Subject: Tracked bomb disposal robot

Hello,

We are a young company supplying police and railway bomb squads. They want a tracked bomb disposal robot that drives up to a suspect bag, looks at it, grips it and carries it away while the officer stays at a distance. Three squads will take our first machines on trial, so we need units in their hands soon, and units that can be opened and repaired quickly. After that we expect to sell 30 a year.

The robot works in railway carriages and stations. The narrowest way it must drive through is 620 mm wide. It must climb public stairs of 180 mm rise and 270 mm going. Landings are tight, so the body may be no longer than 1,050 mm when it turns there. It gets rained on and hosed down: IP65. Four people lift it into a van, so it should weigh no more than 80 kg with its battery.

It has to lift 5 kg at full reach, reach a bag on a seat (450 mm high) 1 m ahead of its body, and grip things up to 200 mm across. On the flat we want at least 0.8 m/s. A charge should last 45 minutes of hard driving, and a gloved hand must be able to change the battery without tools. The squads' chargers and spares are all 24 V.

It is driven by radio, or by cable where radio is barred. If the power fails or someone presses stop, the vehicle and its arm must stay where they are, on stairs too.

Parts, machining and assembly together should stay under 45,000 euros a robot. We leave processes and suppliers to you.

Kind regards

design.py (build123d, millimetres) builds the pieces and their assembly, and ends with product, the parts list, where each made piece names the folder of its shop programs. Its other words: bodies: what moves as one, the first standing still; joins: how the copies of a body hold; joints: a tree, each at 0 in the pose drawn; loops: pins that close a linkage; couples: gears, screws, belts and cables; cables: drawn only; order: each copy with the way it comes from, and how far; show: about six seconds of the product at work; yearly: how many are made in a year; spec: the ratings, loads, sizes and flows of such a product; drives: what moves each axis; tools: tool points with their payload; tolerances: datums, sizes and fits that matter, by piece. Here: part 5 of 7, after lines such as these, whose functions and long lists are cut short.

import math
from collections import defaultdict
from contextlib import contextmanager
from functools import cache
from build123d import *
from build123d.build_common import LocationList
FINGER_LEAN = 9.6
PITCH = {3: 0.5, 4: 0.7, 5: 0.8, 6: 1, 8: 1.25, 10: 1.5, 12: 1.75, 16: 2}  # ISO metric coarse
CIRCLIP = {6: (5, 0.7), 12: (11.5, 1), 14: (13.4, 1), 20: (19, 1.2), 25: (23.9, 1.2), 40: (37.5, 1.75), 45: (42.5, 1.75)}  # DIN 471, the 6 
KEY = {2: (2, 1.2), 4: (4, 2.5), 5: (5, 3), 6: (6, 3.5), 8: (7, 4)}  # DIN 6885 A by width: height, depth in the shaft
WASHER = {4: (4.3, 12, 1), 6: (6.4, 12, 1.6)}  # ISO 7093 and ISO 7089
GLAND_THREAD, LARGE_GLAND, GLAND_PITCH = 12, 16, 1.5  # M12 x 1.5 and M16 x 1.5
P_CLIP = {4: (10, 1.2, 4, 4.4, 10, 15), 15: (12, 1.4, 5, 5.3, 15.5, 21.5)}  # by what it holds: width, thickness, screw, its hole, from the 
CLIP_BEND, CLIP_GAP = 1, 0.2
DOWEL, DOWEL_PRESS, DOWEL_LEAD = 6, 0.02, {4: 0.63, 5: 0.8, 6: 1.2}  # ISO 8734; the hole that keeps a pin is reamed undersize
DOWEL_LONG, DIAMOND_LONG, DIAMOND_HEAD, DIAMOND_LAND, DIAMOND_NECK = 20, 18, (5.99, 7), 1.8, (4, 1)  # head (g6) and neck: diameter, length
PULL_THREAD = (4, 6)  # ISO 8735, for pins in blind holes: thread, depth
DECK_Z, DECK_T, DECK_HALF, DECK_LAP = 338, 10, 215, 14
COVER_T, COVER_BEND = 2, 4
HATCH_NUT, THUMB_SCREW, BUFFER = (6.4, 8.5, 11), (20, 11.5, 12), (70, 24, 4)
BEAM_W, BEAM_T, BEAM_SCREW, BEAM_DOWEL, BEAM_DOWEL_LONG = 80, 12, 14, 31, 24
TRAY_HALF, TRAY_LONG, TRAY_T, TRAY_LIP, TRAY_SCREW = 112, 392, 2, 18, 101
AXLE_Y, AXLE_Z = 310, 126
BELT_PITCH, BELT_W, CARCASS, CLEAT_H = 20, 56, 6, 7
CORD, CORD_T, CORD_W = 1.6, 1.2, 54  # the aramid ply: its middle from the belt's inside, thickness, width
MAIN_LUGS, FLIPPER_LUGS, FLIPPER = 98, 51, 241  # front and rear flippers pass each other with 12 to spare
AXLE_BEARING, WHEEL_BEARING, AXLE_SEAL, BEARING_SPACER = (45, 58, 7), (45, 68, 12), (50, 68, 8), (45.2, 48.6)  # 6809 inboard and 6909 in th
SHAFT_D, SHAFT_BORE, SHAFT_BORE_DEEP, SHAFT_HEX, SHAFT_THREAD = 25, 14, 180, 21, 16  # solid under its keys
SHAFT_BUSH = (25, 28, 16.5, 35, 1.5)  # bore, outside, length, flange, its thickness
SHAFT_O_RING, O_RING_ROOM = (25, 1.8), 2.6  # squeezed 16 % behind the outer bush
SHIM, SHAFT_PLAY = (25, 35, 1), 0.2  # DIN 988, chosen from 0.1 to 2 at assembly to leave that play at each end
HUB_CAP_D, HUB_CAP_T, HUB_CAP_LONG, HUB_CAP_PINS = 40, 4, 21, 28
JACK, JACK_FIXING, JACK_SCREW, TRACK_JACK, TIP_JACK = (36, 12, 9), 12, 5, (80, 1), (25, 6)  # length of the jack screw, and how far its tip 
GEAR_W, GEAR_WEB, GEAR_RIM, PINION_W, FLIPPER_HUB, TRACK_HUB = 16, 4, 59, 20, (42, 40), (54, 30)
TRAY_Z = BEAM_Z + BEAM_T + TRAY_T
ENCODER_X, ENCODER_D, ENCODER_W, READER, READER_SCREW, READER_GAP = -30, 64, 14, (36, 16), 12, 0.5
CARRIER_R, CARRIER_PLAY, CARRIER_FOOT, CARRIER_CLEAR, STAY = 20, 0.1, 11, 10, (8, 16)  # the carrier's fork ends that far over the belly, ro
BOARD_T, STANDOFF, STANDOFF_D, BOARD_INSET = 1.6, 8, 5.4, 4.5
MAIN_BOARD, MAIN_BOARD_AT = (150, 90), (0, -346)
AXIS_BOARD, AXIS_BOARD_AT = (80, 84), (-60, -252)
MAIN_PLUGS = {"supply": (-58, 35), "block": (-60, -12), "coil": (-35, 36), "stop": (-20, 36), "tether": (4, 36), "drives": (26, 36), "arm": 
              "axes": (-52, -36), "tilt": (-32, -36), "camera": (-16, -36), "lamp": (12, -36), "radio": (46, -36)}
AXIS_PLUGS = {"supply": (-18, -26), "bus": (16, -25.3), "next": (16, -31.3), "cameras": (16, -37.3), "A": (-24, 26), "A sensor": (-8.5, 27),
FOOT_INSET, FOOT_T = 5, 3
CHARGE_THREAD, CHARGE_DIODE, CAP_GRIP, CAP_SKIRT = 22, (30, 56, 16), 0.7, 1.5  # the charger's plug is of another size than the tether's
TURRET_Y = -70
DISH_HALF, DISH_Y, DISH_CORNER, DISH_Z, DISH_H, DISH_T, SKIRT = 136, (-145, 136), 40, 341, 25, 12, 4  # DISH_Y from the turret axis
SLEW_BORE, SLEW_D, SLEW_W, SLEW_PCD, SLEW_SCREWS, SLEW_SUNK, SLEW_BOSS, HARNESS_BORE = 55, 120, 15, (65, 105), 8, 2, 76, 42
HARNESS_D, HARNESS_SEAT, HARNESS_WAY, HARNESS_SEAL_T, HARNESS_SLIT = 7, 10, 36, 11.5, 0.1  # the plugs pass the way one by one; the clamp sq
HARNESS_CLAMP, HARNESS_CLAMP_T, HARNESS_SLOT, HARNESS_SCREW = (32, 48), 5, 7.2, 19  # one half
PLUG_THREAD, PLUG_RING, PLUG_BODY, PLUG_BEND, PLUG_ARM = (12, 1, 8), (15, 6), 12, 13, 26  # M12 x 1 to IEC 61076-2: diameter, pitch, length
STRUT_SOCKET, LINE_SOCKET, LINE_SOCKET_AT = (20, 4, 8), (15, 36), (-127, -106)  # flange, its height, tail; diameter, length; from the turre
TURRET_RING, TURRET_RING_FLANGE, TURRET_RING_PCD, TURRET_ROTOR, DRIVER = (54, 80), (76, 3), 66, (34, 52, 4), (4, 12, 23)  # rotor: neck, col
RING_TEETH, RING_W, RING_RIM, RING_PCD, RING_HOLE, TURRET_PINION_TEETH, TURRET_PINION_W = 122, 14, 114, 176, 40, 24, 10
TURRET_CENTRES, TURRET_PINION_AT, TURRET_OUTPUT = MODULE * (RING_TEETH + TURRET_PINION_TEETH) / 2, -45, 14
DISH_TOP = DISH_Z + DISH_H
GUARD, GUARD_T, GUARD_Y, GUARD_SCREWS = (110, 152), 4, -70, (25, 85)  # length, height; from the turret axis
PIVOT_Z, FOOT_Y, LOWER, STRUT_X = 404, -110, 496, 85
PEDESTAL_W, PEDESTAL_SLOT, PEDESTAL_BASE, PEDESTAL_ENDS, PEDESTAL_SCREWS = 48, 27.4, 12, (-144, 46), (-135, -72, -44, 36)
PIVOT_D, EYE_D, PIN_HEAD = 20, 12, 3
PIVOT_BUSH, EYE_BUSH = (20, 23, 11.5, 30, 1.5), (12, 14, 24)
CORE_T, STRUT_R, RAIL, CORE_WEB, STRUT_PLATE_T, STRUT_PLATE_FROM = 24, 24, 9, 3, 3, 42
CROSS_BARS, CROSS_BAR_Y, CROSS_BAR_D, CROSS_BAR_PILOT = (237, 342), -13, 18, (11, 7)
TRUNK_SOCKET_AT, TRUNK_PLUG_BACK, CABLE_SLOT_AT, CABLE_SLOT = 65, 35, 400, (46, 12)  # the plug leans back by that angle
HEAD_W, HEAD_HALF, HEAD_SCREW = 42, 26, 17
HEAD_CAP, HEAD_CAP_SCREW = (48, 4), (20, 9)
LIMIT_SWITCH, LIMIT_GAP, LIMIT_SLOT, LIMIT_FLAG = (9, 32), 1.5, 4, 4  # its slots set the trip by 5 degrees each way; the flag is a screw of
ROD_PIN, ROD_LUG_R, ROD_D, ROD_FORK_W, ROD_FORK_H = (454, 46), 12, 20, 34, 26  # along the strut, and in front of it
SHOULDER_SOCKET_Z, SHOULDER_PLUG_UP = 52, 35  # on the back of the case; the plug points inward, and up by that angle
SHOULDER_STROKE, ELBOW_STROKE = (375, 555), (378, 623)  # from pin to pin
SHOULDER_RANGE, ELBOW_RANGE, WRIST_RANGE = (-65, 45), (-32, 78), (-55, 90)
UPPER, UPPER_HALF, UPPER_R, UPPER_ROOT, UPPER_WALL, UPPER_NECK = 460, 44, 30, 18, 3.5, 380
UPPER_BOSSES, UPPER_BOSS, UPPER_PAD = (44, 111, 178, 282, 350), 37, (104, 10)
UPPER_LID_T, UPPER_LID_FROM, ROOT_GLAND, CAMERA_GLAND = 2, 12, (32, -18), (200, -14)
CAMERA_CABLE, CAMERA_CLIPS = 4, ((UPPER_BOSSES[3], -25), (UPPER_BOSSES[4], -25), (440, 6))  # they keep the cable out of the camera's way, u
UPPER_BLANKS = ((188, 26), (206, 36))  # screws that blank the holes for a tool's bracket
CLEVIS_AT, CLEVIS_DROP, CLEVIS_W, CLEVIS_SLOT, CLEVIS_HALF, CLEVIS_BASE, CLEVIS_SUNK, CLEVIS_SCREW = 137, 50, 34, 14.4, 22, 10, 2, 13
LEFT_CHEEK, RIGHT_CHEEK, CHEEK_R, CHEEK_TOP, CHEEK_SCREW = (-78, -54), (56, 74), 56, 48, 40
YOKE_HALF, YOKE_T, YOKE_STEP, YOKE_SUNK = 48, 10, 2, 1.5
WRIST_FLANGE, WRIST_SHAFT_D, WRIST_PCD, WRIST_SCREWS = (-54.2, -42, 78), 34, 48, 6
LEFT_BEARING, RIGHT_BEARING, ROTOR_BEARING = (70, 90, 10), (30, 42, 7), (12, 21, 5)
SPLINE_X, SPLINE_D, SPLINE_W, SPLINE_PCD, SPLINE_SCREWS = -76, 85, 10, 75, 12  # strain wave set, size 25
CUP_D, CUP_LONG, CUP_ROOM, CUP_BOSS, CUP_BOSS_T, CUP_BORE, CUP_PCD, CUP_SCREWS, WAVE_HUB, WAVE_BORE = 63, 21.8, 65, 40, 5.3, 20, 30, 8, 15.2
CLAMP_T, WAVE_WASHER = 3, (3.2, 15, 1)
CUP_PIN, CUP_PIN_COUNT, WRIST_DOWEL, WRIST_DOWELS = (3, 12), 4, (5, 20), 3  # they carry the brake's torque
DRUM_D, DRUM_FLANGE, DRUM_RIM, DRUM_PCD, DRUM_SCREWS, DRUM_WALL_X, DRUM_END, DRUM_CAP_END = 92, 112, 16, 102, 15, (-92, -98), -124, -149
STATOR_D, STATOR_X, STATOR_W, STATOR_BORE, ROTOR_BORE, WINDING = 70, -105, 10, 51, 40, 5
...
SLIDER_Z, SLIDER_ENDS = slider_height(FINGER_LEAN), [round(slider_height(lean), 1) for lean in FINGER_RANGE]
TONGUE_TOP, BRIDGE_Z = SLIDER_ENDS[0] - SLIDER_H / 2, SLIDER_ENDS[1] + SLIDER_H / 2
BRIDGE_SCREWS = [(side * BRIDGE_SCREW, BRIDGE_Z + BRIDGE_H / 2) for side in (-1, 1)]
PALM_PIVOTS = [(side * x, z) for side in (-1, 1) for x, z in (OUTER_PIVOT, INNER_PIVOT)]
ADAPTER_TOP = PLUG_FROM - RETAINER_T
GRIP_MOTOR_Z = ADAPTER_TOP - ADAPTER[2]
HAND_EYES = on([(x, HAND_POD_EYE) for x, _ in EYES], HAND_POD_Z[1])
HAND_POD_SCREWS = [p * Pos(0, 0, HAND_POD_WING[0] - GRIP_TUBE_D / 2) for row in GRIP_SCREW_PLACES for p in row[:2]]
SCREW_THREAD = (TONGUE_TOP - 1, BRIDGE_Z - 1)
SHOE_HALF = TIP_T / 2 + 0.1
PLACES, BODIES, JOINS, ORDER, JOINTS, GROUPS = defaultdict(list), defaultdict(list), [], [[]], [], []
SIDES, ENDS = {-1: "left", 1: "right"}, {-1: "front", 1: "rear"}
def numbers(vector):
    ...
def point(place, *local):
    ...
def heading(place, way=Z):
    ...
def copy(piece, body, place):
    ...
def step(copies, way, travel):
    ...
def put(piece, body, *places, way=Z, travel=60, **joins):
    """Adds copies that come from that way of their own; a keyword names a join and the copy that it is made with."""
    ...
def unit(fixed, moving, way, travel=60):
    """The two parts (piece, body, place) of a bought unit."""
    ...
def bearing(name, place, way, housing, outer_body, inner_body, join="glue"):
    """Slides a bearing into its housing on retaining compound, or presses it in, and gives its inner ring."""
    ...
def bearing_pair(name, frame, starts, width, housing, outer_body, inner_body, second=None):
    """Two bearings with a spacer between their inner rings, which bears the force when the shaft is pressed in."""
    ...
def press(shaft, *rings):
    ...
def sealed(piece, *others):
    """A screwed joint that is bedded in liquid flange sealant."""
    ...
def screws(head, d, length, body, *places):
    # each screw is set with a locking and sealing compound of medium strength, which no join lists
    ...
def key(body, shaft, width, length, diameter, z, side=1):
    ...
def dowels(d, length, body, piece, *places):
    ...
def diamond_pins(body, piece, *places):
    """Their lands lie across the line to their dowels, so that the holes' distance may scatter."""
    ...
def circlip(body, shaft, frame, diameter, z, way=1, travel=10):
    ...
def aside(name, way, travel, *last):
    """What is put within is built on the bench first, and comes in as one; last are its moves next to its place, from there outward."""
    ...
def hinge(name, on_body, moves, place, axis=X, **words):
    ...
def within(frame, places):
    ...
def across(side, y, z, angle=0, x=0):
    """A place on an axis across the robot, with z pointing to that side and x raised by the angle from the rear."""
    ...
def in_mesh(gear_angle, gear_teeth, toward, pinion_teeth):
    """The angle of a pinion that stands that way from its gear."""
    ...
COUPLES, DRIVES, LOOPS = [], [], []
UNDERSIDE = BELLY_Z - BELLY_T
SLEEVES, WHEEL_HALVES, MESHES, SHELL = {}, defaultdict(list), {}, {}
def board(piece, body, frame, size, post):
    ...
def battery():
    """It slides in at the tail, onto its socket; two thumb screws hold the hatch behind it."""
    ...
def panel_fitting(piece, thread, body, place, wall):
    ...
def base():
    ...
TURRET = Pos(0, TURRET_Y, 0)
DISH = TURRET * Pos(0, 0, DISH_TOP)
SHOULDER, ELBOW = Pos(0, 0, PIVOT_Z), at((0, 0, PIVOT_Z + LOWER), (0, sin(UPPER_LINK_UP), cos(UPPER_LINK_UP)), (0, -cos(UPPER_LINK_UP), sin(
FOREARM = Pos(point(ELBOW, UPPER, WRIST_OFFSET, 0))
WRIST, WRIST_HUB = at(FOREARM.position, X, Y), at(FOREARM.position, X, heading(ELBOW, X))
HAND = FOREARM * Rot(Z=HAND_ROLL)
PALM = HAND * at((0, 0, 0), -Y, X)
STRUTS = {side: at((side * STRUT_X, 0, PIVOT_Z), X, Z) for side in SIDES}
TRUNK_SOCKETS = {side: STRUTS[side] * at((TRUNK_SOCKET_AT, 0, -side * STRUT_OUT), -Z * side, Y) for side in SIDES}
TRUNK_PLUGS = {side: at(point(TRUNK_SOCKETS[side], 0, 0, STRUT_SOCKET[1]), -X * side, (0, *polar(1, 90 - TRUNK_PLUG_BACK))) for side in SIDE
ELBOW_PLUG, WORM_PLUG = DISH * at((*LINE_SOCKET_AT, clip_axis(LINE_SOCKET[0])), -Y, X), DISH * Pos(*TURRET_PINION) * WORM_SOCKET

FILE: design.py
LIMIT_PLACES = {side: STRUTS[side] * at((LOWER + HEAD_CAP_SCREW[0], 0, -side * HEAD_W / 2), -Z * side, X) for side in SIDES}


def pin(piece, body, place, diameter, grip):
    circlip(body, put(piece, body, place, travel=grip + 8), place, diameter, -grip - SIDE_PLAY, -1, 6)


def clips(piece, d, body, *places):
    first = put(piece, body, *places, travel=20)
    _, thick, screw, *_ = P_CLIP[d]
    screws("Button", screw, 2 * screw + 2, body, *[place * clip_screw(d) * Pos(0, 0, 2 * thick + CLIP_GAP) for place in places])
    return first


def turret():
    slew, worm = TURRET * Pos(0, 0, DECK_Z - SLEW_SUNK), DISH * Pos(*TURRET_PINION)
    outer, inner = unit(("Slew outer ring", "hull", slew), ("Slew inner ring", "turret", slew), Z)
    screws("Cap", 5, 16, "hull", *within(slew, on(bolt_circle(SLEW_PCD[1], SLEW_SCREWS), SLEW_W - 5.4)))
    ring = put("Ring gear", "hull", TURRET * Pos(0, 0, DECK_Z))
    screws("Cap", 6, 14, "hull", *within(TURRET, on(bolt_circle(RING_PCD, 4, 45), DECK_Z + GEAR_WEB)))
    shaft = worm * at((0, 0, 0), -Z, polar(1, in_mesh(0, RING_TEETH, TURRET_PINION_AT, TURRET_PINION_TEETH)))
    with aside("turret", Z, 40):
        plate = put("Turret plate", "turret", DISH)
        with aside("turret motor", Z, 60):
            pair = unit(("Worm gearmotor", "turret", worm), ("Worm gearmotor shaft", "turret motor", shaft), Z)
            key("turret motor", shaft, 5, TURRET_PINION_LONG - 2, TURRET_OUTPUT, WORM_COLLAR + TURRET_PINION_LONG / 2)
        screws("Cap", 5, 16, "turret", *within(DISH, on(WORM_SCREWS, 5.4 - DISH_T, -Z)))
        pinion = put("Turret pinion", "turret motor", shaft * Pos(0, 0, WORM_COLLAR))
        circlip("turret motor", pair[1], shaft, TURRET_OUTPUT, WORM_COLLAR + TURRET_PINION_LONG)
        put("Gear pan", "turret", DISH * Pos(0, 0, -DISH_H), way=-Z, travel=10)
        screws("Button", 3, 8, "turret", *within(DISH, on(PAN_HOLES, -DISH_H, -Z)))
        dowels(*DRIVER[:2], "turret", plate, DISH * DRIVER_PLACE * Pos(0, 0, DRIVER_OUT))
    screws("Cap", 5, 20, "turret", *within(DISH, on(bolt_circle(SLEW_PCD[0], SLEW_SCREWS, 22.5), -5.4)))
    sealed(outer, SHELL["deck"])
    sealed(plate, inner)
    sealed(plate, put("Harness seal", "turret", DISH * Pos(0, 0, -HARNESS_SEAT), travel=20))
    put("Harness clamp", "turret", DISH, DISH * Rot(Z=180), way=X + Z, travel=20)
    screws("Button", 4, 12, "turret", *within(DISH, on(HARNESS_SCREWS, HARNESS_CLAMP_T)))
    dowels(DOWEL, DOWEL_LONG, "turret", plate, *within(DISH, on(PEDESTAL_PINS[::2], DOWEL_LONG / 2)))
    diamond_pins("turret", plate, *within(DISH, on(PEDESTAL_PINS[1::2])))
    put("Foot clevis", "turret", Pos(0, FOOT_Y, DISH_TOP))
    screws("Cap", 6, 16, "turret", *within(DISH, on(FOOT_CLEVIS_HOLES, PEDESTAL_BASE - 6.4)))
    put("Straight plug", "turret", WORM_PLUG, travel=10)
    hinge("turret", "hull", "turret", DISH, Z)  # endless, on its slip ring
    hinge("turret motor", "turret", "turret motor", shaft, Z)
    COUPLES.append({"follows": "turret motor", "drive": "turret", "ratio": RING_TEETH / TURRET_PINION_TEETH, "between": [pinion, ring]})
    DRIVES.append({"joint": "turret", "by": pair, "rated": 60, "peak": 120, "speed": 15, "brake": True})  # its clutch slips at 122; no brake, the worm locks itself


def strut_plate_on(piece, strut, way, socket=None):
    place = strut * Pos(0, 0, way * (CORE_T + STRUT_PLATE_T) / 2)
    if socket:
        with aside("strut plate", heading(strut, Z * way), 10):
            put(piece, "lower link", place)
            panel_fitting("Strut socket", BARREL_THREAD, "lower link", socket, STRUT_PLATE_T)
    else:
        put(piece, "lower link", place, way=Z * way, travel=10)
    screws("Bright", 4, 10, "lower link", *within(strut, on(STRUT_HOLES, way * STRUT_OUT, Z * way)))


def strut(side):
    frame, body = STRUTS[side], "lower link"
    with aside("strut", X * side, 30):
        core = put("Strut core", body, frame)
        put("Pivot bush", body, *[frame * at((0, 0, way * CORE_T / 2), Z * way) for way in SIDES], travel=15, press=core)
        put("Eye bush", body, frame * Pos(*ROD_PIN, -CORE_T / 2), travel=30, press=core)
        head = put("Strut head", body, frame * Pos(LOWER, 0, 0), way=X)
        screws("Cap", 6, 55, body, *[frame * at((LOWER + HEAD_HALF - 8.4, y, 0), X) for y in (-HEAD_SCREW, HEAD_SCREW)])
        put("Pivot bush", body, *[frame * at((LOWER, 0, way * HEAD_W / 2), Z * way) for way in SIDES], travel=15, press=head)
        put("Washer M4", body, frame * Pos(LOWER, 0, 0) * HEAD_PLUG, travel=10)
        screws("Bright", 4, 6, body, frame * Pos(LOWER, 0, 0) * HEAD_PLUG * Pos(0, 0, WASHER[4][2]))
        put("Limit switch", body, LIMIT_PLACES[side], travel=10)
        screws("Cap", 3, 10, body, *within(LIMIT_PLACES[side], on(LIMIT_SCREWS, 4)))
        strut_plate_on("Inner strut plate", frame, -side, TRUNK_SOCKETS[side])


def close_strut(side):
    screws("Cap", 6, 25, "lower link", *within(STRUTS[side], on([(x, CROSS_BAR_Y) for x in CROSS_BARS], side * (CORE_T / 2 - CROSS_BAR_PILOT[1]), Z * side)))
    strut_plate_on("Outer strut plate", STRUTS[side], side)


def lower_link():
    put("Pedestal", "turret", *[Pos(side * STRUT_X, 0, DISH_TOP) for side in SIDES])
    screws("Cap", 6, 16, "turret", *within(DISH, on(PEDESTAL_HOLES, PEDESTAL_BASE - 6.4)))
    with aside("lower link", Z, 80):
        strut(-1)
        put("Cross bar", "lower link", *[STRUTS[1] * Pos(x, CROSS_BAR_Y, -STRUT_X) for x in CROSS_BARS], travel=20)
        close_strut(-1)
        strut(1)
        close_strut(1)
    for side in SIDES:
        pin("Shoulder pin", "turret", across(side, 0, PIVOT_Z, x=STRUT_X + PEDESTAL_W / 2), PIVOT_D, PEDESTAL_W)
    put("Angle plug", "lower link", *TRUNK_PLUGS.values(), travel=10)
    hinge("shoulder", "turret", "lower link", SHOULDER, range=SHOULDER_RANGE, after={"elbow": 35})


ACTUATORS, SHOULDER_PLUGS = {}, {}


def actuator(kind, name, top, link_body, stroke):
    """A linear actuator from its foot pin on the turret to a pin of that link; stroke is from pin to pin."""
    foot, side = Vector(top.X, FOOT_Y, PIVOT_Z), math.copysign(1, top.X)
    line = top - foot
    case = ACTUATORS[name] = at(foot, line, X)
    pair = [copy(f"{kind} actuator", f"{name} actuator", case), copy(f"{kind} rod", f"{name} rod", at(top, line, X))]
    third = copy("Elbow motor cap", f"{name} actuator", case) if kind == "Elbow" else copy("Rod fork", f"{name} rod", at(top, line, X))
    step([*pair, third], heading(case, -Y), 34)
    pin("Foot pin", "turret", at(foot + X * side * PEDESTAL_W / 2, X * side, Y), EYE_D, PEDESTAL_W)
    hinge(f"{name} actuator", "turret", f"{name} actuator", case)
    JOINTS.append({"name": f"{name} rod", "type": "slide", "on": f"{name} actuator", "moves": f"{name} rod", "at": numbers(top), "axis": numbers(line.normalized()), "range": [round(end - line.length, 1) for end in stroke]})
    LOOPS.append({"between": [f"{name} rod", link_body], "at": numbers(top), "axis": [1, 0, 0]})
    return pair


def rod_pin(body, top):
    side = math.copysign(1, top.X)
    pin("Rod pin", body, at(top + X * side * ROD_FORK_W / 2, X * side, Y), EYE_D, ROD_FORK_W)


JUNCTION_PLACE, SOCKET_BOX_PLACE = ELBOW * at((JUNCTION_X, UPPER_HALF, 0), Y, X), ELBOW * at((SOCKET_BOX_X, -UPPER_HALF, 0), -Y, X)


def upper_link():
    body = "upper link"
    with aside("upper link", Z, 100):
        link_copy = put("Upper link", body, ELBOW)
        screws("Cap", LIMIT_FLAG, 8, body, *within(ELBOW, LIMIT_FLAGS))
        screws("Bright", 4, 10, body, *within(ELBOW, on(UPPER_BLANKS, -UPPER_R, -Z)))
        clips("Cable clip", CAMERA_CABLE, body, *within(ELBOW, CAMERA_CLIP_PLACES))
        put("Rod clevis", body, ELBOW * at((CLEVIS_AT, 0, CLEVIS_SUNK - UPPER_R), -Z, Y))
        screws("Cap", 8, 16, body, *within(ELBOW, on([(CLEVIS_AT + side * CLEVIS_SCREW, 0) for side in SIDES], UPPER_PAD[1] - UPPER_R)))
        for piece, frame, holes in (("Junction box", JUNCTION_PLACE, JUNCTION_SCREWS), ("Socket box", SOCKET_BOX_PLACE, SOCKET_BOX_SCREWS)):
            sealed(put(piece, body, frame), link_copy)
            screws("Bright cap", 4, 20, body, *within(frame, on(holes, 10)))
        put("Cable gland", body, *within(ELBOW, [*ROOT_GLANDS, CAMERA_GLAND_PLACE]), travel=10)
        put("Large gland", body, JUNCTION_PLACE * JUNCTION_GLAND, travel=10)
        put("Panel socket", body, SOCKET_BOX_PLACE * ACCESSORY_SOCKET, travel=20)
        lid("Upper link lid", "Upper link gasket", body, ELBOW * Pos(0, 0, UPPER_R))
        screws("Button", 4, 8, body, *within(ELBOW, on(LID_HOLES, UPPER_R + UPPER_LID_T)))
    put("Elbow spacer", body, *[ELBOW * at((0, side * UPPER_HALF, 0), Y * side, -Z) for side in SIDES], way=X, travel=60)
    put("Elbow shaft", body, ELBOW * at((0, 0, 0), Y, Z), travel=2 * STRUT_X + HEAD_W + 5)
    screws("Set", 8, 20, body, ELBOW * Pos(0, 0, PIVOT_D / 2 - ELBOW_FLAT + 20))
    for side, frame in STRUTS.items():
        cap = frame * at((LOWER, 0, side * HEAD_W / 2), Z * side, X)
        put("Head cap", "lower link", cap, travel=10)
        screws("Cap", 3, 10, "lower link", *within(cap, on(corners(*HEAD_CAP_SCREW), HEAD_CAP[1])))
    hinge("elbow", "lower link", body, ELBOW, range=ELBOW_RANGE)  # between its two limit switches; the stroke leaves 74 degrees at full reach, and 60 stowed


def wrist_motor():
    """Frameless motor, brake and wave generator in their drum."""
    body, rotor, brake = "forearm", "wrist rotor", WRIST * at((0, 0, BRAKE_X), -Z, X)
    drum = put("Wrist drum", body, WRIST)
    near = bearing("Rotor bearing", WRIST * Pos(0, 0, ROTOR_JOURNALS[0]), -Z, drum, body, rotor)
    stator = put("Stator", body, WRIST, way=-Z, glue=drum)
    with aside("rotor", -X, 80):
        shaft = put("Rotor shaft", rotor, WRIST)
        magnets = put("Rotor ring", rotor, WRIST * Pos(0, 0, STATOR_X - STATOR_W), way=-Z, glue=shaft)
    with aside("brake plate", -X, 30):
        plate = put("Brake plate", body, WRIST)
        far = bearing("Rotor bearing", WRIST * Pos(0, 0, ROTOR_JOURNALS[1]), Z, plate, body, rotor)
        put("Lead bush", body, WRIST * Pos(*WINDING_WAY, BRAKE_X), travel=10, press=plate)
    press(shaft, near, far)
    key(rotor, WRIST, *ROTOR_KEYS[1])
    unit(("Brake body", body, brake), ("Brake disc", rotor, brake), Z, 20)
    screws("Button", 3, 20, body, *within(brake, on(bolt_circle(BRAKE_PCD, 3, -90), BRAKE[1])))
    sealed(plate, drum, put("Drum cap", body, WRIST, way=-Z, travel=30))
    screws("Cap", 4, 30, body, *within(WRIST, on(CAP_HOLES, DRUM_CAP_END + 4.4, -Z)))
    key(rotor, WRIST, *ROTOR_KEYS[0])
    wave = put("Wave generator", rotor, WRIST, travel=25)
    put("Wave washer", rotor, WRIST * Pos(0, 0, SPLINE_X), travel=10)
    screws("Cap", 3, 8, rotor, WRIST * Pos(0, 0, SPLINE_X + WAVE_WASHER[2]))
    DRIVES.append({"joint": "wrist pitch", "by": [stator, magnets], "rated": 67, "peak": 150, "speed": 45, "brake": True})
    return drum, wave


SIDE_BOX = WRIST * Pos(0, 0, RIGHT_CHEEK[1])

BOX_BOARD, BOX_DRIVE = SIDE_BOX * Pos(0, BOX_BOARD_Z, BOX_FLOOR), SIDE_BOX * at((0, WRIST_DRIVE_Z, BOX_FLOOR), Z, Y)
CAMERA_PLACE = FOREARM * Pos(CAMERA_X, CAMERA_Y, CAMERA_TOP)


def lid(piece, foam, body, place):
    with aside("lid", heading(place), 30):
        sheet = put(piece, body, place)
        put(foam, body, place, way=-Z, travel=10, glue=sheet)


def wrist():
    link_body, body, cheeks = "upper link", "forearm", {}
    shaft = put("Wrist shaft", link_body, WRIST_HUB, way=-Z, travel=150)
    dowels(*WRIST_DOWEL, link_body, shaft, *within(WRIST_HUB, on(WRIST_PINS, WRIST_FLANGE[1] - WRIST_DOWEL[1] / 2, -Z)))
    screws("Cap", 5, 16, link_body, *within(WRIST_HUB, on(bolt_circle(WRIST_PCD, WRIST_SCREWS), WRIST_FLANGE[0] + 5.4, -Z)))
    for piece, name, z, side in (("Left cheek", "Large wrist bearing", LEFT_CHEEK[1] - LEFT_BEARING[2], -1), ("Right cheek", "Small wrist bearing", RIGHT_BEARING_X, 1)):
        outer, inner = unit((f"{name} outer ring", body, WRIST * Pos(0, 0, z)), (f"{name} inner ring", link_body, WRIST * Pos(0, 0, z)), Z * side)
        press(shaft, inner)
        with aside("cheek", X * side, 60):
            cheeks[side] = put(piece, body, WRIST, glue=outer)
            if side > 0:
                put("Cable gland", body, WRIST * CHEEK_GLAND, travel=10)
    cup = put("Flexspline", link_body, WRIST_HUB, way=-Z)
    put("Spring pin", link_body, *within(WRIST_HUB, on(CUP_PINS, CUP_END - CUP_BOSS_T + CUP_PIN[1], -Z)), travel=20, press=shaft)  # they give to the holes' scatter, and so all four bear
    put("Clamp ring", link_body, WRIST_HUB, way=-Z)
    screws("Cap", 4, 16, link_body, *within(WRIST_HUB, on(bolt_circle(CUP_PCD, CUP_SCREWS), CUP_END - CUP_BOSS_T - CLAMP_T, -Z)))  # class 12.9
    put("Circular spline", body, WRIST * Pos(0, 0, SPLINE_X - SPLINE_W), way=-Z)
    screws("Cap", 4, 20, body, *within(WRIST, on(bolt_circle(SPLINE_PCD, SPLINE_SCREWS), SPLINE_X - SPLINE_W, -Z)))
    with aside("wrist motor", -X, 60):
        drum, wave = wrist_motor()
    sealed(drum, cheeks[-1])
    screws("Bright cap", 4, 25, body, *within(WRIST, on(DRUM_HOLES, LEFT_CHEEK[0] - DRUM_RIM, -Z)))
    put("Angle gland", body, WRIST * DRUM_PLUG, travel=15)
    with aside("side box", X, 40):
        box = put("Side box", body, SIDE_BOX)
        put("Cable bush", body, SIDE_BOX * Pos(*WRIST_HOLE, BOX_FLOOR), press=box)
        put("Long standoff", body, *within(SIDE_BOX, on(BOX_POSTS, BOX_FLOOR)))
        screws("Flush", 3, 10, body, *within(SIDE_BOX, on(BOX_POSTS, 0, -Z)))
        put("Large gland", body, *within(SIDE_BOX, BOX_GLAND_PLACES), travel=10)
    screws("Cap", 5, 12, body, *within(SIDE_BOX, on(BOX_SCREWS, BOX_FLOOR)))
    sealed(box, cheeks[1])
    floor = SIDE_BOX * Pos(0, 0, BOX_FLOOR)
    _, disc_copy = unit(("Wrist encoder", body, floor), ("Wrist encoder hub", link_body, floor), Z, 80)
    JOINS.append([disc_copy, shaft, "glue"])
    screws("Button", 3, 6, body, *within(floor, on(ENCODER_SCREWS, 2)))
    put("Servo drive", body, BOX_DRIVE, travel=80)
    screws("Button", 4, 8, body, *within(floor, on(BOX_DRIVE_SCREWS, FOOT_T)))
    board("Axis board", body, BOX_BOARD, AXIS_BOARD, BOX_STANDOFF)
    lid("Side box lid", "Side box gasket", body, SIDE_BOX * Pos(0, 0, BOX_DEEP))
    screws("Button", 4, 10, body, *within(SIDE_BOX, on(BOX_LID_HOLES, BOX_DEEP + BOX_LID_T)))
    hinge("wrist pitch", link_body, body, WRIST, range=WRIST_RANGE)
    hinge("wrist rotor", body, "wrist rotor", WRIST)
    COUPLES.append({"follows": "wrist rotor", "drive": "wrist pitch", "ratio": 160, "between": [wave, cup], "unit": True})


def camera():
    body, front = "forearm", -CAMERA[1] / 2
    with aside("camera", -Y, 40):
        put("Camera bracket", body, FOREARM)
        parts = [copy("Camera", body, CAMERA_PLACE), copy("Camera lens", body, CAMERA_PLACE * at((0, front + 2, -LENS_DOWN), -Y, X)), copy("Camera lamp", body, CAMERA_PLACE * at((0, front + 3, -LAMP_DOWN), -Y, X))]
        step(parts, -Z, 20)
        screws("Button", 4, 12, body, *within(CAMERA_PLACE * Pos(0, 0, BRACKET_T), CAMERA_TAPS))
        screws("Bright", 4, 6, body, FOREARM * BRACKET_BLANK)
    screws("Button", 5, 12, body, *within(FOREARM, BRACKET_HOLES))


def forearm():
    body, hand, motor = "forearm", "hand", Pos(0, 0, TUBE_TOP - MOUNT_WEB)
    with aside("forearm", Z, 60):
        block = put("Forearm block", body, FOREARM)
        screws("Bright", 5, 8, body, FOREARM * BLOCK_PLUG_PLACE)  # shuts the port for the leak test
        _, rotor = unit(("Slip ring", body, FOREARM * Pos(0, 0, BLOCK_FLOOR)), ("Slip ring rotor", hand, HAND * Pos(0, 0, BLOCK_FLOOR)), Z, 80)
        screws("Cap", 3, 8, body, *within(FOREARM, on(bolt_circle(SLIP_RING_PCD, 2, 90), TUBE_TOP + BLOCK_SEAT + 3.2, -Z)))
        with aside("roll motor", -Z, 40):
            mount = put("Roll motor mount", body, FOREARM)
            pair = unit(("Roll gearmotor", body, FOREARM * motor), ("Roll gearmotor shaft", hand, HAND * motor), -Z, 100)
            screws("Flush", 4, 16, body, *within(FOREARM, on(bolt_circle(ROLL_PCD, 4), TUBE_TOP + MOUNT_PILOT[1])))
            key(hand, HAND * motor, *ROLL_KEY)
        screws("Cap", 6, 16, body, *within(FOREARM, on(bolt_circle(MOUNT_PCD, 4, 45), TUBE_TOP - MOUNT_WEB, -Z)))
        with aside("neck", Z, 70):
            neck = put("Neck", body, FOREARM)
            rings = bearing_pair("Roll", FOREARM, ROLL_BEARING_Z, ROLL_BEARING[2], neck, body, hand)
            put("Roll seal", body, FOREARM * Pos(0, 0, NECK_TOP - ROLL_SEAL[2]), press=neck)
            spindle = put("Roll spindle", hand, HAND, travel=150)
            press(spindle, *rings)
            JOINS.append([rotor, spindle, "glue"])
            circlip(hand, spindle, HAND, ROLL_BEARING[0], ROLL_BEARING_Z[0], -1, 60)
        screws("Cap", 4, 16, body, *within(FOREARM, on(bolt_circle(NECK_PCD, 4, 45), BLOCK_TOP + NECK_FLANGE[1])))
        lid("Block cover", "Block gasket", body, FOREARM * BLOCK_FRONT)
        screws("Bright", 4, 10, body, *within(FOREARM * BLOCK_FRONT, on(corners(*BLOCK_SCREW), BLOCK_COVER_T)))
        with aside("forearm tube", -Z, 150):
            tube = put("Forearm tube", body, FOREARM)
            put("Grommet", body, FOREARM * GROMMET_PLACE, travel=10, snap=tube)
            sealed(tube, mount, put("Yoke plate", body, FOREARM, way=-Z))
            screws("Cap", 5, 16, body, *within(FOREARM, on(bolt_circle(TUBE_PCD, TUBE_SCREWS), CHEEK_TOP - YOKE_STEP + 5.4, -Z)))
        screws("Cap", 5, 8, body, *within(FOREARM, MOUNT_SCREW_PLACES))
        screws("Bright", 4, 8, body, *within(FOREARM, MOUNT_TOP_SCREWS))
    sealed(block, mount, neck)
    screws("Bright", 6, 20, body, *within(FOREARM, on(YOKE_HOLES, YOKE_TOP)))
    hinge("wrist roll", body, hand, HAND * Pos(0, 0, NECK_TOP), Z)
    DRIVES.append({"joint": "wrist roll", "by": pair, "rated": 15, "peak": 22, "speed": 60, "brake": True})
    return spindle


def finger_link(piece, body, place, holes, way):
    with aside("finger link", heading(place, way), 60):
        bar = put(piece, body, place)
        put("Finger bush", body, *within(place, on([(x, 0) for x in holes], -LINK_T / 2)), travel=15, press=bar)


PADS = []


def finger(side):
    """A parallelogram of two links carries the fingertip; the slider works it through two push links."""
    frame, name, lean = PALM if side > 0 else PALM * Rot(Y=180), SIDES[side], 90 - FINGER_LEAN
    outer, inner = (frame * Pos(*pivot) * Rot(Z=lean) for pivot in (OUTER_PIVOT, INNER_PIVOT))
    tip, tail = frame * Pos(Vector(OUTER_PIVOT) + Vector(polar(FINGER, lean))), Vector(OUTER_PIVOT) - Vector(polar(FINGER_TAIL, lean))
    push = frame * at(tail, Z, Vector(SLIDER_PIN, SLIDER_Z) - tail)
    shoe, axis, grip = tip * at((TIP_FACE, SHOE_Z[0], 0), -Z, Y), heading(PALM), LINK_T + 2 * (PUSH_T + SIDE_PLAY)
    with aside("finger", heading(frame, X), 100):
        put("Fingertip", f"{name} fingertip", tip)
        steel = put("Tip shoe", f"{name} fingertip", shoe, way=-Y, travel=30)
        screws("Bright", 3, 8, f"{name} fingertip", *[tip * at((x, y, way * (SHOE_HALF + SHOE_T)), Z * way) for x, y in SHOE_SCREWS for way in SIDES])
        PADS.append(put("Grip pad", f"{name} fingertip", shoe * Pos(0, -2 * SHOE_T, 0), way=-Y, travel=10, glue=steel))
        finger_link("Outer finger link", f"{name} finger", outer, (-FINGER_TAIL, 0, FINGER), -X)
        finger_link("Inner finger link", f"{name} inner link", inner, (0, FINGER), -X)
        for link_place in (outer, inner):
            pin("Knuckle pin", f"{name} fingertip", link_place * at((FINGER, 0, side * TIP_T / 2), Z * side, X), FINGER_PIN, TIP_T)
    for way in SIDES:
        put("Push link", f"{name} push link", push * Pos(0, 0, way * (grip - PUSH_T) / 2), way=Z * way, travel=20)
    for x in (0, PUSH_LINK):
        pin("Push pin", f"{name} push link", push * at((x, 0, side * grip / 2), Z * side, X), FINGER_PIN, grip)
    hinge(f"{name} finger", "hand", f"{name} finger", outer, axis)
    hinge(f"{name} inner link", "hand", f"{name} inner link", inner, axis)
    hinge(f"{name} knuckle", f"{name} finger", f"{name} fingertip", tip, axis)
    hinge(f"{name} push link", "slider", f"{name} push link", push * Pos(PUSH_LINK, 0), axis)
    LOOPS.extend({"between": pair, "at": numbers(spot), "axis": numbers(axis)} for pair, spot in (([f"{name} fingertip", f"{name} inner link"], point(inner, FINGER, 0)), ([f"{name} push link", f"{name} finger"], push.position)))


def gripper(roll_spindle):
    hand, spindle, motor = "hand", "grip screw", Pos(0, 0, GRIP_MOTOR_Z)
    turned = HAND * Rot(Z=45)
    tube = put("Gripper tube", hand, HAND)
    screws("Bright", 4, 10, hand, *within(HAND, GRIP_SCREW_PLACES[0][2:]))
    with aside("gripper", Z, 170):
        base_copy = put("Palm base", hand, HAND)
        with aside("lead screw", -Z, 150):
            screw = put("Lead screw", spindle, turned)
            press(screw, bearing("Thrust bearing", HAND * Pos(0, 0, PLUG_FROM), Z, base_copy, hand, spindle))
            circlip(spindle, screw, turned, SCREW_D, PLUG_FROM + THRUST_BEARING[2], travel=120)
        put("Bearing retainer", hand, HAND * Pos(0, 0, ADAPTER_TOP), way=-Z)
        with aside("grip motor", -Z, 40):
            put("Motor adapter", hand, HAND * motor)
            pair = unit(("Grip gearmotor", hand, HAND * motor), ("Grip gearmotor shaft", spindle, turned * motor), -Z)
            screws("Cap", 3, 10, hand, *within(HAND * motor, on(bolt_circle(GRIP_PCD, 4), ADAPTER[3])))
        screws("Cap", 4, 35, hand, *within(HAND * motor, on(bolt_circle(ADAPTER_PCD, 4), 0, -Z)))
        screws("Set", 4, 5, spindle, turned * radial(SCREW_HEAD[0], GRIP_SET_Z, [0])[0])
        slider = put("Slider", "slider", PALM * Pos(0, SLIDER_Z), way=Y, travel=70)
        put("Palm bridge", hand, PALM * Pos(0, BRIDGE_Z), way=Y)
        for side in SIDES:
            finger(side)
        for face in (PALM * Rot(Y=180), PALM):
            put("Palm plate", hand, face * Pos(0, 0, PALM_GAP / 2), travel=20)
            screws("Flush", 4, 12, hand, *within(face, on([*TONGUE_SCREWS, *BRIDGE_SCREWS], PALM_GAP / 2 + PALM_T)))
        for place in on(PALM_PIVOTS, PALM_GAP / 2 + PALM_T):
            pin("Palm pin", hand, PALM * place, FINGER_PIN, PALM_GAP + 2 * PALM_T)
    screws("Button", 4, 10, hand, *within(HAND, GRIP_SCREW_PLACES[1][2:]))
    with aside("hand pod", heading(HAND, Y), 30):
        pod = put("Hand pod", hand, HAND)
        for piece, place in zip(("Barrel camera", "Barrel lamp"), HAND_EYES):
            put(piece, hand, HAND * place, travel=30)
    screws("Button", 4, 16, hand, *within(HAND, HAND_POD_SCREWS))
    sealed(tube, roll_spindle, base_copy, pod)
    JOINTS.append({"name": "gripper", "type": "slide", "on": hand, "moves": "slider", "at": numbers(point(HAND, 0, 0, SLIDER_Z)), "axis": [0, 0, 1], "range": [round(z - SLIDER_Z, 2) for z in SLIDER_ENDS]})
    hinge(spindle, hand, spindle, HAND * Pos(0, 0, PLUG_FROM), Z)
    COUPLES.append({"follows": spindle, "drive": "gripper", "ratio": -360 / SCREW_LEAD, "between": [screw, slider]})
    DRIVES.append({"joint": "gripper", "by": pair, "rated": 1100, "peak": 1400, "speed": 3.2, "brake": True})  # the driver limits the peak; no brake, the screw locks itself


def arm():
    clevis = point(ELBOW, CLEVIS_AT, 0, -CLEVIS_DROP)
    turret()
    elbow = actuator("Elbow", "elbow", clevis, "upper link", ELBOW_STROKE)
    lower_link()
    for side, name in SIDES.items():
        lug = point(STRUTS[side], *ROD_PIN)
        shoulder = actuator("Shoulder", f"{name} shoulder", lug, "lower link", SHOULDER_STROKE)
        rod_pin(f"{name} shoulder rod", lug)
        SHOULDER_PLUGS[side] = ACTUATORS[f"{name} shoulder"] * SHOULDER_SOCKET * Rot(Z=90 + side * (90 + SHOULDER_PLUG_UP))
        put("Angle plug", f"{name} shoulder actuator", SHOULDER_PLUGS[side], travel=10)
    put("Line socket", "turret", ELBOW_PLUG, travel=30, clamp=clips("Socket clip", LINE_SOCKET[0], "turret", DISH * LINE_CLIP))
    put("Angle plug", "turret", ELBOW_PLUG, travel=10)
    upper_link()
    rod_pin("upper link", clevis)
    put("Cable guard", "turret", TURRET * at((-DISH_HALF, GUARD_Y, DISH_Z), -X, Z))
    screws("Bright cap", 5, 12, "turret", *[DISH * place * Pos(0, 0, GUARD_T) for place in GUARD_HOLES])
    # torque and speed follow the levers, 79 to 146 at the elbow and 84 to 110 at the shoulder, which falls to 46 in the last 30 degrees of stowing
    DRIVES.append({"joint": "shoulder", "by": shoulder, "rated": 400, "peak": 540, "speed": 8, "brake": True})
    DRIVES.append({"joint": "elbow", "by": elbow, "rated": 300, "peak": 400, "speed": 12, "brake": True, "with": "shoulder"})
    wrist()
    camera()
    gripper(forearm())


base()
arm()
battery()


# ---- What is made, and what is bought

BLACK, GREY, BRIGHT, RUBBER, GUN = "#1d1e21 paint", "#2b2d31 paint", "stainless steel", "black rubber", "blackened steel"
MADE = {
    ("aluminium 6061-T6", BLACK): (
        "Hull side", "Left hull side", "Deck", "Sill", "Battery hatch", "Belly hatch", "Nose pod", "Hand pod", "Jack block", "Head cap",
        "Axle housing", "Wheel half", "Tensioner", "Turret plate", "Pedestal", "Foot clevis", "Strut core", "Cross bar",
        "Upper link", "Rod clevis", "Elbow spacer", "Junction box", "Socket box", "Left cheek", "Right cheek", "Wrist drum", "Brake plate", "Drum cap", "Yoke plate", "Camera bracket",
        "Forearm tube", "Neck", "Gripper tube", "Palm base", "Palm bridge"),
    ("aluminium 6061-T6", "aluminium"): ("Drive beam", "Motor beam", "Flanged wheel half", "Axle spacer", "Roll spacer", "Roll motor mount", "Motor adapter"),
    ("aluminium 6061-T6", GREY): ("Strut head", "Side box", "Forearm block", "Palm plate"),
    ("aluminium 7075-T6", BLACK): ("Flipper plate", "Wrist shaft", "Outer finger link", "Inner finger link", "Fingertip"),
    ("aluminium 7075-T6", "aluminium"): ("Handle bar", "Wheel sleeve", "Road axle", "Tip axle", "Axle cap", "Hub cap", "Ring gear", "Roll spindle"),
    ("aluminium 5052-H32", BLACK): ("Belly plate", "Nose cover", "Tail cover", "Cable guard", "Outer strut plate", "Inner strut plate", "Upper link lid", "Gear pan"),
    ("aluminium 5052-H32", GREY): ("Side box lid", "Block cover"),
    ("aluminium 5052-H32", "aluminium"): ("Tray",),
    ("stainless steel 303", BRIGHT): ("Shoulder pin", "Elbow shaft", "Clamp ring", "Rotor shaft", "Lead screw"),
    ("stainless steel 420", BRIGHT): ("Foot pin", "Rod pin", "Palm pin", "Knuckle pin", "Push pin"),
    ("stainless steel 304", BRIGHT): ("Handle lug", "Bearing retainer", "Push link", "Tip shoe"),
    ("alloy steel 42CrMo4", GUN): ("Flipper shaft",),
    ("case-hardening steel 16MnCr5", GUN): ("Track gear", "Flipper gear", "Drive pinion", "Turret pinion"),
    ("phosphor bronze", "bronze"): ("Slider",),
    ("acetal (POM)", "black plastic"): ("Idler", "Battery rail", "Reader carrier"),
    ("phenolic laminate", "black plastic"): ("Harness clamp",),
    ("rubber NR", RUBBER): ("Main track", "Flipper track", "Grip pad", "Battery buffer"),
    ("foam", RUBBER): ("Cover gasket", "Hatch gasket", "Tail gasket", "Upper link gasket", "Side box gasket", "Block gasket"),
    ("FR4", "green plastic"): ("Main board", "Axis board")}


def thread(d, length, places, pitch=None, male=False):
    """Threads that start at these places and run along their -z."""
    return [{"male": male, "d": d, "pitch": pitch or PITCH[d], "from": numbers(p.position), "to": numbers(point(p, 0, 0, -length))} for p in places]


def stud(d, length, pitch=GLAND_PITCH):
    return thread(d, length, [Pos()], pitch, True)


def plug_thread(place, male=False):
    d, pitch, long = PLUG_THREAD
    return thread(d, long if male else long + 2, [place], pitch, male)


def bought(name, material, finish, grams=None, threads=None, **words):
    return {"bought": name, "material": material, "finish": finish, **({"grams": grams} if grams else {}), **({"threads": threads} if threads else {}), **words}


def two_parts(name, fixed, moving):
    """Both parts of a unit, each as (piece, material, finish, grams, threads)."""
    return {part[0]: bought(name, *part[1:]) for part in (fixed, moving)}


def ball_bearing(piece, name, outer, inner):
    return two_parts(name, (f"{piece} outer ring", "steel", "steel", outer), (f"{piece} inner ring", "steel", "steel", inner))


def thin_section(size, rating):
    return f"thin section bearing {size[0]} x {size[1]} x {size[2]}, radial, sealed, {rating} kN"


def shaft_seal(size):
    return bought(f"rotary shaft seal {size[0]} x {size[1]} x {size[2]}, type A, nbr", "rubber", RUBBER)


def flanged_bush(size):
    return bought(f"flanged plain bush {size[0]} x {size[1]} x {size[2]}, flange {size[3]}, plastic", "acetal (POM)", "grey plastic")


def plain_bush(size):
    return bought(f"plain bush {size[0]} x {size[1]} x {size[2]}, sintered bronze", "bronze", "bronze")


def p_clip(d):
    return bought(f"nylon P-clip {d} mm, {P_CLIP[d][0]} wide, M{P_CLIP[d][2]}, black", "PA6", "black plastic")


def standoff(length):
    return bought(f"brass spacer M3 x {length}, hexagonal, tapped through", "brass", "brass", threads=thread(3, length, [Pos(0, 0, length)]))


STRAIN_WAVE, VIDEO = "strain wave reducer, short cup set, size 25, ratio 160, 67 N m, keyed bore 11", "zoom camera 12 V 6 W with LED lamp, IP66"
M12_WAYS = "M12 x 1, keyed for its lead, power to 12 A and signals, IP67"
SHOULDER_ACTUATOR = "linear actuator 24 V 72 W, ball screw, 2.5 kN, stroke 180, 15 mm/s, spring brake, potentiometer, end switches and M12 socket"
ELBOW_ACTUATOR = "linear actuator 24 V 190 W, ball screw, 4 kN, stroke 245, 25 mm/s, spring brake, potentiometer and end switches"
BOUGHT = {
    **two_parts("right-angle gear motor 24 V 350 W, 12 to 1, 12 N m, 250 rpm, spring brake and encoder", ("Track gearmotor", "aluminium", GREY, 2450, thread(6, 12, GEARMOTOR_FEET)), ("Track gearmotor shaft", "steel", "steel", 150)),
    **two_parts("right-angle gear motor 24 V 100 W, 180 to 1, 48 N m, 16 rpm, slip clutch, spring brake and encoder", ("Flipper gearmotor", "aluminium", GREY, 2250, thread(6, 12, GEARMOTOR_FEET)), ("Flipper gearmotor shaft", "steel", "steel", 150)),
    **two_parts("worm gear motor 24 V 60 W, 240 to 1, 13 N m, 13 rpm, self-locking, slip clutch on the output set to 24 N m, encoder and M12 socket",
                ("Worm gearmotor", "aluminium", GREY, 1120, thread(5, 12, WORM_TAPS) + plug_thread(WORM_SOCKET)), ("Worm gearmotor shaft", "steel", "steel", 90)),
    **two_parts(SHOULDER_ACTUATOR, ("Shoulder actuator", "aluminium", GREY, 1280, plug_thread(SHOULDER_SOCKET)), ("Shoulder rod", "steel", "chrome", 260)),
    **two_parts(ELBOW_ACTUATOR, ("Elbow actuator", "aluminium", GREY, 2100), ("Elbow rod", "steel", "chrome", 380)),
    **two_parts("planetary gear motor 42 mm, 24 V 30 W, 300 to 1, 15 N m, 10 rpm, spring brake and multi-turn absolute encoder", ("Roll gearmotor", "steel", "steel", 740, thread(4, 9.6, gearmotor_taps(ROLL_PCD))), ("Roll gearmotor shaft", "steel", "steel", 36)),
    **two_parts("planetary gear motor 36 mm, 24 V 20 W, 51 to 1, 1.5 N m, 110 rpm, with encoder and keyed socket", ("Grip gearmotor", "steel", "steel", 400, thread(3, 7.2, gearmotor_taps(GRIP_PCD))), ("Grip gearmotor shaft", "steel", "steel", 12)),
    **two_parts("frameless torque motor 70 x 10, bore 40, 24 V, 0.75 N m, Hall sensors", ("Stator", "steel", "copper", 170), ("Rotor ring", "steel", "steel", 55)),
    **two_parts("spring-applied brake 56 x 14, 24 V 6 W, 1.3 N m", ("Brake body", "steel", GUN, 150), ("Brake disc", "steel", "steel", 25)),
    **two_parts("absolute hollow-shaft encoder 36 mm, bore 8, 5 V, SSI", ("Wrist encoder", "aluminium", "black plastic", 30), ("Wrist encoder hub", "aluminium", "aluminium", 4)),
    **two_parts("through-bore slip ring 48 x 26, bore 20, 10 ways of 2 A, one for video", ("Slip ring", "aluminium", "black plastic", 60, thread(3, 7, SLIP_RING_TAPS)), ("Slip ring rotor", "brass", "brass", 30)),
    **two_parts("flanged slip ring 54 x 80, 48 ways (12 of 15 A, 2 for video), with absolute encoder, SSI, and leads", ("Turret slip ring", "aluminium", "aluminium", 360), ("Turret slip ring rotor", "aluminium", "black plastic", 160)),
    **two_parts("crossed roller slewing bearing 55 x 120 x 15, sealed, tapped inner ring, static 29.5 kN", ("Slew outer ring", "steel", "steel", 631), ("Slew inner ring", "steel", "steel", 369, thread(5, SLEW_W, SLEW_TAPS))),
    **ball_bearing("Axle bearing", thin_section(AXLE_BEARING, 6.2), 22, 18),
    **ball_bearing("Wheel bearing", thin_section(WHEEL_BEARING, 10.9), 70, 56),
    **ball_bearing("Idler bearing", "BEARING 6001", 13, 8),
    **ball_bearing("Rotor bearing", "BEARING 6801", 4, 2),
    **ball_bearing("Large wrist bearing", thin_section(LEFT_BEARING, 12), 75, 60),
    **ball_bearing("Small wrist bearing", thin_section(RIGHT_BEARING, 4.5), 14, 11),
    **ball_bearing("Roll bearing", thin_section(ROLL_BEARING, 6.2), 22, 18),
    **ball_bearing("Thrust bearing", "double-row angular contact bearing 3001, 12 x 28 x 12, sealed", 19, 12),
    "Elbow motor cap": bought(ELBOW_ACTUATOR, "aluminium", "aluminium", 30),
    "Rod fork": bought(SHOULDER_ACTUATOR, "steel", GREY, 70),
    "Main cord": bought(f"endless woven aramid belt ply {MAIN_LUGS * BELT_PITCH} x {CORD_W} x {CORD_T}, dipped for rubber, 20 kN", "fabric", RUBBER, 130),
    "Flipper cord": bought(f"endless woven aramid belt ply {FLIPPER_LUGS * BELT_PITCH} x {CORD_W} x {CORD_T}, dipped for rubber, 20 kN", "fabric", RUBBER, 68),
    "Circular spline": bought(STRAIN_WAVE, "steel", "steel", 210),
    "Flexspline": bought(STRAIN_WAVE, "steel", "steel", 84),
    "Wave generator": bought(STRAIN_WAVE, "steel", "steel", 126),
    "Wave washer": bought("mudguard washer 3.2 x 15 x 1, steel", "steel", "steel"),
    "Axle seal": shaft_seal(AXLE_SEAL),
    "Roll seal": shaft_seal(ROLL_SEAL),
    "Sleeve bush": flanged_bush(SHAFT_BUSH),
    "Pivot bush": flanged_bush(PIVOT_BUSH),
    "Eye bush": plain_bush(EYE_BUSH),
    "Finger bush": plain_bush(FINGER_BUSH),
    "Shim ring": bought("shim ring {} x {} x {}, steel, DIN 988".format(*SHIM), "steel", "steel"),
    "Reader stay": bought("round spacer {} x {}, M4 tapped through, stainless".format(*STAY), "stainless steel", BRIGHT, threads=thread(4, STAY[1], [Pos(0, 0, STAY[1])])),
    "Shaft O-ring": {"bought": "ORING {}x{}".format(*SHAFT_O_RING)},
    "Cable bush": bought("nylon cable bush {} x {} x {}, flange {}".format(*CABLE_BUSH), "PA6", "black plastic"),
    "Lead bush": bought("nylon cable bush {} x {} x {}".format(*LEAD_BUSH), "PA6", "black plastic"),
    "Encoder ring": bought("magnetic code ring 25 x 64 x 14 for an absolute encoder", "aluminium", "aluminium", 90),
    "Encoder reader": bought("reading head for an absolute ring encoder, 5 V, SSI", "aluminium", "black plastic", 35, thread(4, 10, READER_FEET)),
    "Battery": bought("lithium-ion slide-in battery 25.2 V 40 Ah, 100 A, 200 A for 10 s, with protection board, thermistor, grip and touch-safe plug", "aluminium", "blue plastic", 6500),
    "Battery socket": bought("keyed blind-mate battery socket, 2 poles 120 A, floating", "PA6", "black plastic", 90),
    "Tilt sensor": bought("two-axis inclinometer 12 V, CAN", "aluminium", "black plastic", 45),
    "Limit switch": bought("flat inductive limit switch 24 V, normally closed, range 3, IP67", "PA6", "black plastic", 12),
    "Hatch nut": bought("closed self-clinching nut M5, stainless", "stainless steel", BRIGHT, threads=thread(5, HATCH_NUT[2] - 2, [Pos()])),
    "Thumb screw": bought("knurled thumb screw DIN 464 M5 x 12, stainless", "stainless steel", BRIGHT, threads=stud(5, THUMB_SCREW[2], PITCH[5])),
    "Motor drive": bought("two-channel DC motor drive 24 V, 2 x 20 A, 60 A peak, CAN, enable input, ports for encoders, potentiometers, limit switches and brakes", "aluminium", "aluminium", 280),
    "Servo drive": bought("brushless servo drive 24 V 10 A, 20 A peak, CAN, enable input, Hall, SSI and brake ports", "aluminium", "aluminium", 45),
    "Contactor": bought("DC contactor 24 V coil 3 W, 150 A", "PA6", "black plastic", 150),
    "Brake chopper": bought("brake chopper with resistor for 24 V drives, clamps at 31 V, 900 W for 1 s", "aluminium", "aluminium", 90),
    "Charge diode": bought("ideal diode module 40 V 20 A", "aluminium", "aluminium", 35),
    "Fuse holder": bought("fuse holder with MIDI fuse 100 A", "PA6", "black plastic", 45),
    "Bus bar": bought("covered two-pole distribution block 150 A with branch fuses", "PA6", "black plastic", 110),
    "Radio": bought("COFDM video and data radio 12 V 10 W, with four video inputs", "aluminium", "aluminium", 260, thread(4, 10, on(RADIO_SCREWS))),
    "Aerial": bought("whip aerial 1.4 GHz, M12 bulkhead foot, IP67 with panel seal", "rubber", RUBBER, 45, stud(GLAND_THREAD, 14)),
    "Stop button": bought("emergency stop button 22 mm, 40 mm head, twist release, 2 NC, IP65 with panel seal", "PA6", "red plastic", 60, stud(22, 14)),
    "Isolator": bought("battery isolator switch 22 mm, 32 V 150 A, IP67 with panel seal", "PA6", "black plastic", 70, stud(22, 14)),
    "Panel socket": bought("circular panel socket M16, keyed, 8 poles 13 A, IP67 with panel seal", "brass", "nickel", 22, stud(BARREL_THREAD, 16)),
    "Charge socket": bought("circular panel socket M22, keyed, 2 poles 25 A, IP67 with panel seal", "brass", "nickel", 36, stud(CHARGE_THREAD, 16)),
    "Charge cap": bought("push-on sealing cap for a panel socket M22, EPDM", "rubber", RUBBER),
    "Tether cap": bought("push-on sealing cap for a panel socket M16, EPDM", "rubber", RUBBER),
    "Angle plug": bought(f"angled cable plug {M12_WAYS}", "brass", "nickel", 14, plug_thread(Pos(), True)),
    "Straight plug": bought(f"straight cable plug {M12_WAYS}", "brass", "nickel", 12, plug_thread(Pos(), True)),
    "Line socket": bought(f"cable socket {M12_WAYS}", "brass", "nickel", 16, plug_thread(Pos())),
    "Strut socket": bought(f"front-mounted panel socket {M12_WAYS}", "brass", "nickel", 12, stud(BARREL_THREAD, STRUT_SOCKET[2]) + plug_thread(Pos(0, 0, STRUT_SOCKET[1]))),
    "Socket clip": p_clip(LINE_SOCKET[0]),
    "Cable clip": p_clip(CAMERA_CABLE),
    **{f"Panel nut M{d}": bought(f"panel nut M{d} x 1.5", "brass", "nickel", threads=thread(d, 4, [Pos(0, 0, 4)], GLAND_PITCH)) for d in (GLAND_THREAD, BARREL_THREAD, 22)},
    "Barrel camera": bought("wide-angle camera 12 V 1 W in an M16 x 1.5 barrel, IP67", "stainless steel", BRIGHT, 22, stud(BARREL_THREAD, 10)),
    "Barrel lamp": bought("LED lamp 12 V 2 W in an M16 x 1.5 barrel, IP67", "stainless steel", BRIGHT, 20, stud(BARREL_THREAD, 10)),
    "Camera": bought(VIDEO, "aluminium", "aluminium", 380, thread(4, 8, CAMERA_TAPS)),
    "Camera lens": bought(VIDEO, "glass", "#3d6f9e plastic", 8),
    "Camera lamp": bought(VIDEO, "glass", "#d9d2bd plastic", 4),
    "Cable gland": bought("cable gland M12 x 1.5 for cable 4 to 7, IP68", "PA6", "black plastic", 4, stud(GLAND_THREAD, 6)),
    "Large gland": bought("cable gland M16 x 1.5 for cable 4.5 to 10, IP68", "PA6", "black plastic", 7, stud(LARGE_GLAND, 6)),

    "Angle gland": bought("elbow cable gland M10 x 1, long thread, for cable 4 to 6, IP68", "brass", "nickel", 24, stud(10, DRUM_PLUG_LONG, 1)),
    "Harness seal": bought("slit multi-cable sealing insert 42 mm, 6 cables of 7", "rubber", RUBBER),
    "Grommet": bought("rubber sealing grommet for a hole of 17, cable 7 to 10, IP67", "rubber", RUBBER),
    "Short standoff": bought(f"self-clinching standoff M3 x {STANDOFF + TRAY_T}, tapped through", "steel", "zinc steel", threads=thread(3, STANDOFF + TRAY_T, [Pos(0, 0, STANDOFF)])),
    "Long standoff": standoff(BOX_STANDOFF),
    "Washer M4": bought("mudguard washer 4.3 x 12 x 1, steel", "steel", GUN),
    "Washer M6": {"bought": "ISO7089 M6"},
    "Nut M4": {"bought": "ISO4032 M4"},
    f"Cap screw M{JACK_SCREW}x{TRACK_JACK[0]}": bought(f"socket head cap screw M{JACK_SCREW} x {TRACK_JACK[0]}, threaded to the head, stainless", "stainless steel", BRIGHT, threads=stud(JACK_SCREW, TRACK_JACK[0], PITCH[JACK_SCREW])),
    "Diamond pin": bought(f"hardened diamond locating pin {DOWEL} x {DIAMOND_LONG} with collar, shank m6, head g6, steel", "hardened steel, 60 HRC", "ground steel"),
    "Spring pin": bought("coiled spring pin {} x {}, heavy duty, ISO 8748".format(*CUP_PIN), "spring steel", GUN),
    f"Dowel {DOWEL}x{BEAM_DOWEL_LONG}": bought(f"hardened pull dowel pin {DOWEL} m6 x {BEAM_DOWEL_LONG}, tapped M{PULL_THREAD[0]}, with air flat, steel, ISO 8735", "hardened steel, 60 HRC", "ground steel", threads=thread(*PULL_THREAD, [Pos(0, 0, BEAM_DOWEL_LONG)]))}
SCREW_STANDARD = {"Cap": "ISO4762", "Bright cap": "ISO4762", "Button": "ISO7380", "Bright": "ISO7380", "Flush": "ISO10642", "Set": "ISO4026"}
for piece in [piece for piece in PLACES if piece not in BOUGHT]:
    kind, _, size = piece.replace(" screw M", " M").rpartition(" ")
    if kind in SCREW_STANDARD and " screw " in piece:
        BOUGHT[piece] = {"bought": f"{SCREW_STANDARD[kind]} {size}", "finish": BRIGHT if "Bright" in kind else GUN}
    elif kind == "Dowel":
        BOUGHT[piece] = bought("hardened dowel pin {} m6 x {}, steel, ISO 8734".format(*size.split("x")), "hardened steel, 60 HRC", "ground steel")
    elif kind == "Key":
        width, length = map(int, size.split("x"))
        BOUGHT[piece] = bought(f"parallel key DIN6885 A {width} x {KEY[width][0]} x {length}, steel C45", "steel", "steel")
    elif kind == "Circlip":
        root, thick = CIRCLIP[int(size)]
        name = f"DIN6799 {root}" if int(size) == FINGER_PIN else f"retaining ring (circlip) DIN 471 for shaft {size}, {thick} thick"
        BOUGHT[piece] = bought(name, "spring steel", GUN)

PIECES = {piece: {"folder": piece.lower().replace(" ", "_"), "material": material, "finish": finish} for (material, finish), pieces in MADE.items() for piece in pieces}
PIECES["Hub cap"]["threads"] = thread(SHAFT_THREAD, HUB_CAP_LONG - 4, [Pos(0, 0, -4)], male=True)
PIECES["Flipper shaft"]["threads"] = thread(SHAFT_THREAD, HUB_CAP_LONG + 4, [at((0, 0, end * SHAFT_END), Z * end) for end in ENDS])
PIECES["Lead screw"]["threads"] = thread(SCREW_D, SCREW_THREAD[1] - SCREW_THREAD[0], [Pos(0, 0, SCREW_THREAD[1])], SCREW_LEAD, True)
PIECES["Slider"]["threads"] = thread(SCREW_D, SLIDER_H, [at((0, SLIDER_H / 2, 0), Y)], SCREW_LEAD)
GRIP_POINT, OPEN = point(HAND, 0, 0, OUTER_PIVOT[1] + FINGER * cos(FINGER_LEAN) + sum(SHOE_Z) / 2), round(SLIDER_ENDS[1] - SLIDER_Z, 2)


# ---- Cables

def run(body, frame, *points, along=None):
    """Points of a cable; along is the line that a plug or a clamp holds it in."""
    return [(body, point(frame, *p), along and heading(frame, along)) for p in points]


def in_hull(*points):
    return run("hull", Pos(), *points)


def cable(d, *runs, finish=RUBBER):
    stations = [station for part in runs for station in part]
    legs = [b[1] - a[1] for a, b in zip(stations, stations[1:])]
    ways = [(a + b).normalized() for a, b in zip(legs[:1] + legs, legs + legs[-1:])]
    held = lambda line, way: line * math.copysign(1, line.dot(way)) if line else way
    return {"d": d, "finish": finish, "through": [[body, [round(v, 1) for v in spot], numbers(held(line, way))] for (body, spot, line), way in zip(stations, ways)]}


def terminal(name, x, y, rise=10):
    """Comes down on a unit of the belly hatch or the tray; turn it round to leave one."""
    (_, size, spot), floor = (POWER_UNITS[name], UNDERSIDE) if name in POWER_UNITS else (TRAY_UNITS[name], TRAY_Z)
    return in_hull(*[(spot[0] + x, spot[1] + y, floor + size[2] + up) for up in (rise, 0)])


def arch(start, end, high=0):
    """A bow from one terminal to another, at least half as high as it is wide, or at least 60 high if it is 90 wide or more."""
    a, b = start[-1][1], end[-1][1]
    middle, high = (a + b) / 2, max(high, (a - b).length / 2 if (a - b).length < 90 else 60)
    return in_hull(a, *[middle + (a - middle) * cos(angle) + Z * high * sin(angle) for angle in (8, 45, 90, 135, 172)], b)


def plug(spot, local, rise=12):
    return in_hull(*[(spot[0] + local[0], spot[1] + local[1], TRAY_Z + STANDOFF + BOARD_T + up) for up in (rise, 0)])


def main_plug(name):
    return plug(MAIN_BOARD_AT, MAIN_PLUGS[name])


def shoulder_plug(name):
    return plug(AXIS_BOARD_AT, AXIS_PLUGS[name])


def stator_lead(angle, down):
    """Leaves the side of the turret's slip ring."""
    return in_hull(*[Vector(*polar(TURRET_RING[0] / 2 + out, angle), -down) + Vector(0, TURRET_Y, DECK_Z - DECK_T) for out in (0, 14)])


def behind(place, depth, lead=14):
    """Comes to the back of a fitting in a cover."""
    return run("hull", place, (0, 0, -depth - lead), (0, 0, -depth))


def diode(end):
    return run("hull", DIODE_PLACE, (0, end * 12, -COVER_T - CHARGE_DIODE[2]), along=Z)


def reader(end):
    return run("hull", Pos(), (end * (ENCODER_X - ENCODER_W / 2), end * AXLE_Y, AXLE_Z - READER_DOWN), along=X)


def mirrored(side, points):
    return [(side * x, y, z) for x, y, z in points]


def harness(way):
    """From the slip ring's rotor up through the seal; all of it turns with the turret."""
    return run("turret", DISH, *[(*HARNESS_WAYS[way], z) for z in (SPIGOT_END - 1, HARNESS_CLAMP_T)], along=Z)


def in_strut(side, *points):
    return run("lower link", Pos(), *mirrored(side, points))


DUCT_X, HIGH_SLOT = STRUT_X - (CORE_T + CORE_WEB) / 4, PIVOT_Z + CABLE_SLOT_AT
BRANCH = (DUCT_X, -6, HIGH_SLOT - 36)  # the limit switch's lead joins the trunk here


def on_turret(side, *points):
    return run("turret", Pos(), *mirrored(side, points))


def into_plug(body, place):
    return run(body, place, (PLUG_ARM, 0, PLUG_BEND), along=X)


def riser(side):
    """From the turret across the shoulder's axis, where it only bends, and by a loop behind the strut into its plug."""
    return (on_turret(side, (10, -54, 388), (18, -38, 397), (27, -17, 398), (36, 0, PIVOT_Z))
            + in_strut(side, (42, 26, 419), (45, 48, 446), (47, 60, 472), (50, 53, 493), (52, 33, 501)) + into_plug("lower link", TRUNK_PLUGS[side]))


def duct(side):
    """From the back of the socket up the strut."""
    x, z = STRUT_X - (CORE_WEB + HARNESS_D) / 2, PIVOT_Z + TRUNK_SOCKET_AT
    return in_strut(side, (x, 0, z + BARREL_THREAD / 2), (x, 0, z + BARREL_THREAD), (*BRANCH[:2], z + TRUNK_SOCKET_AT), BRANCH)
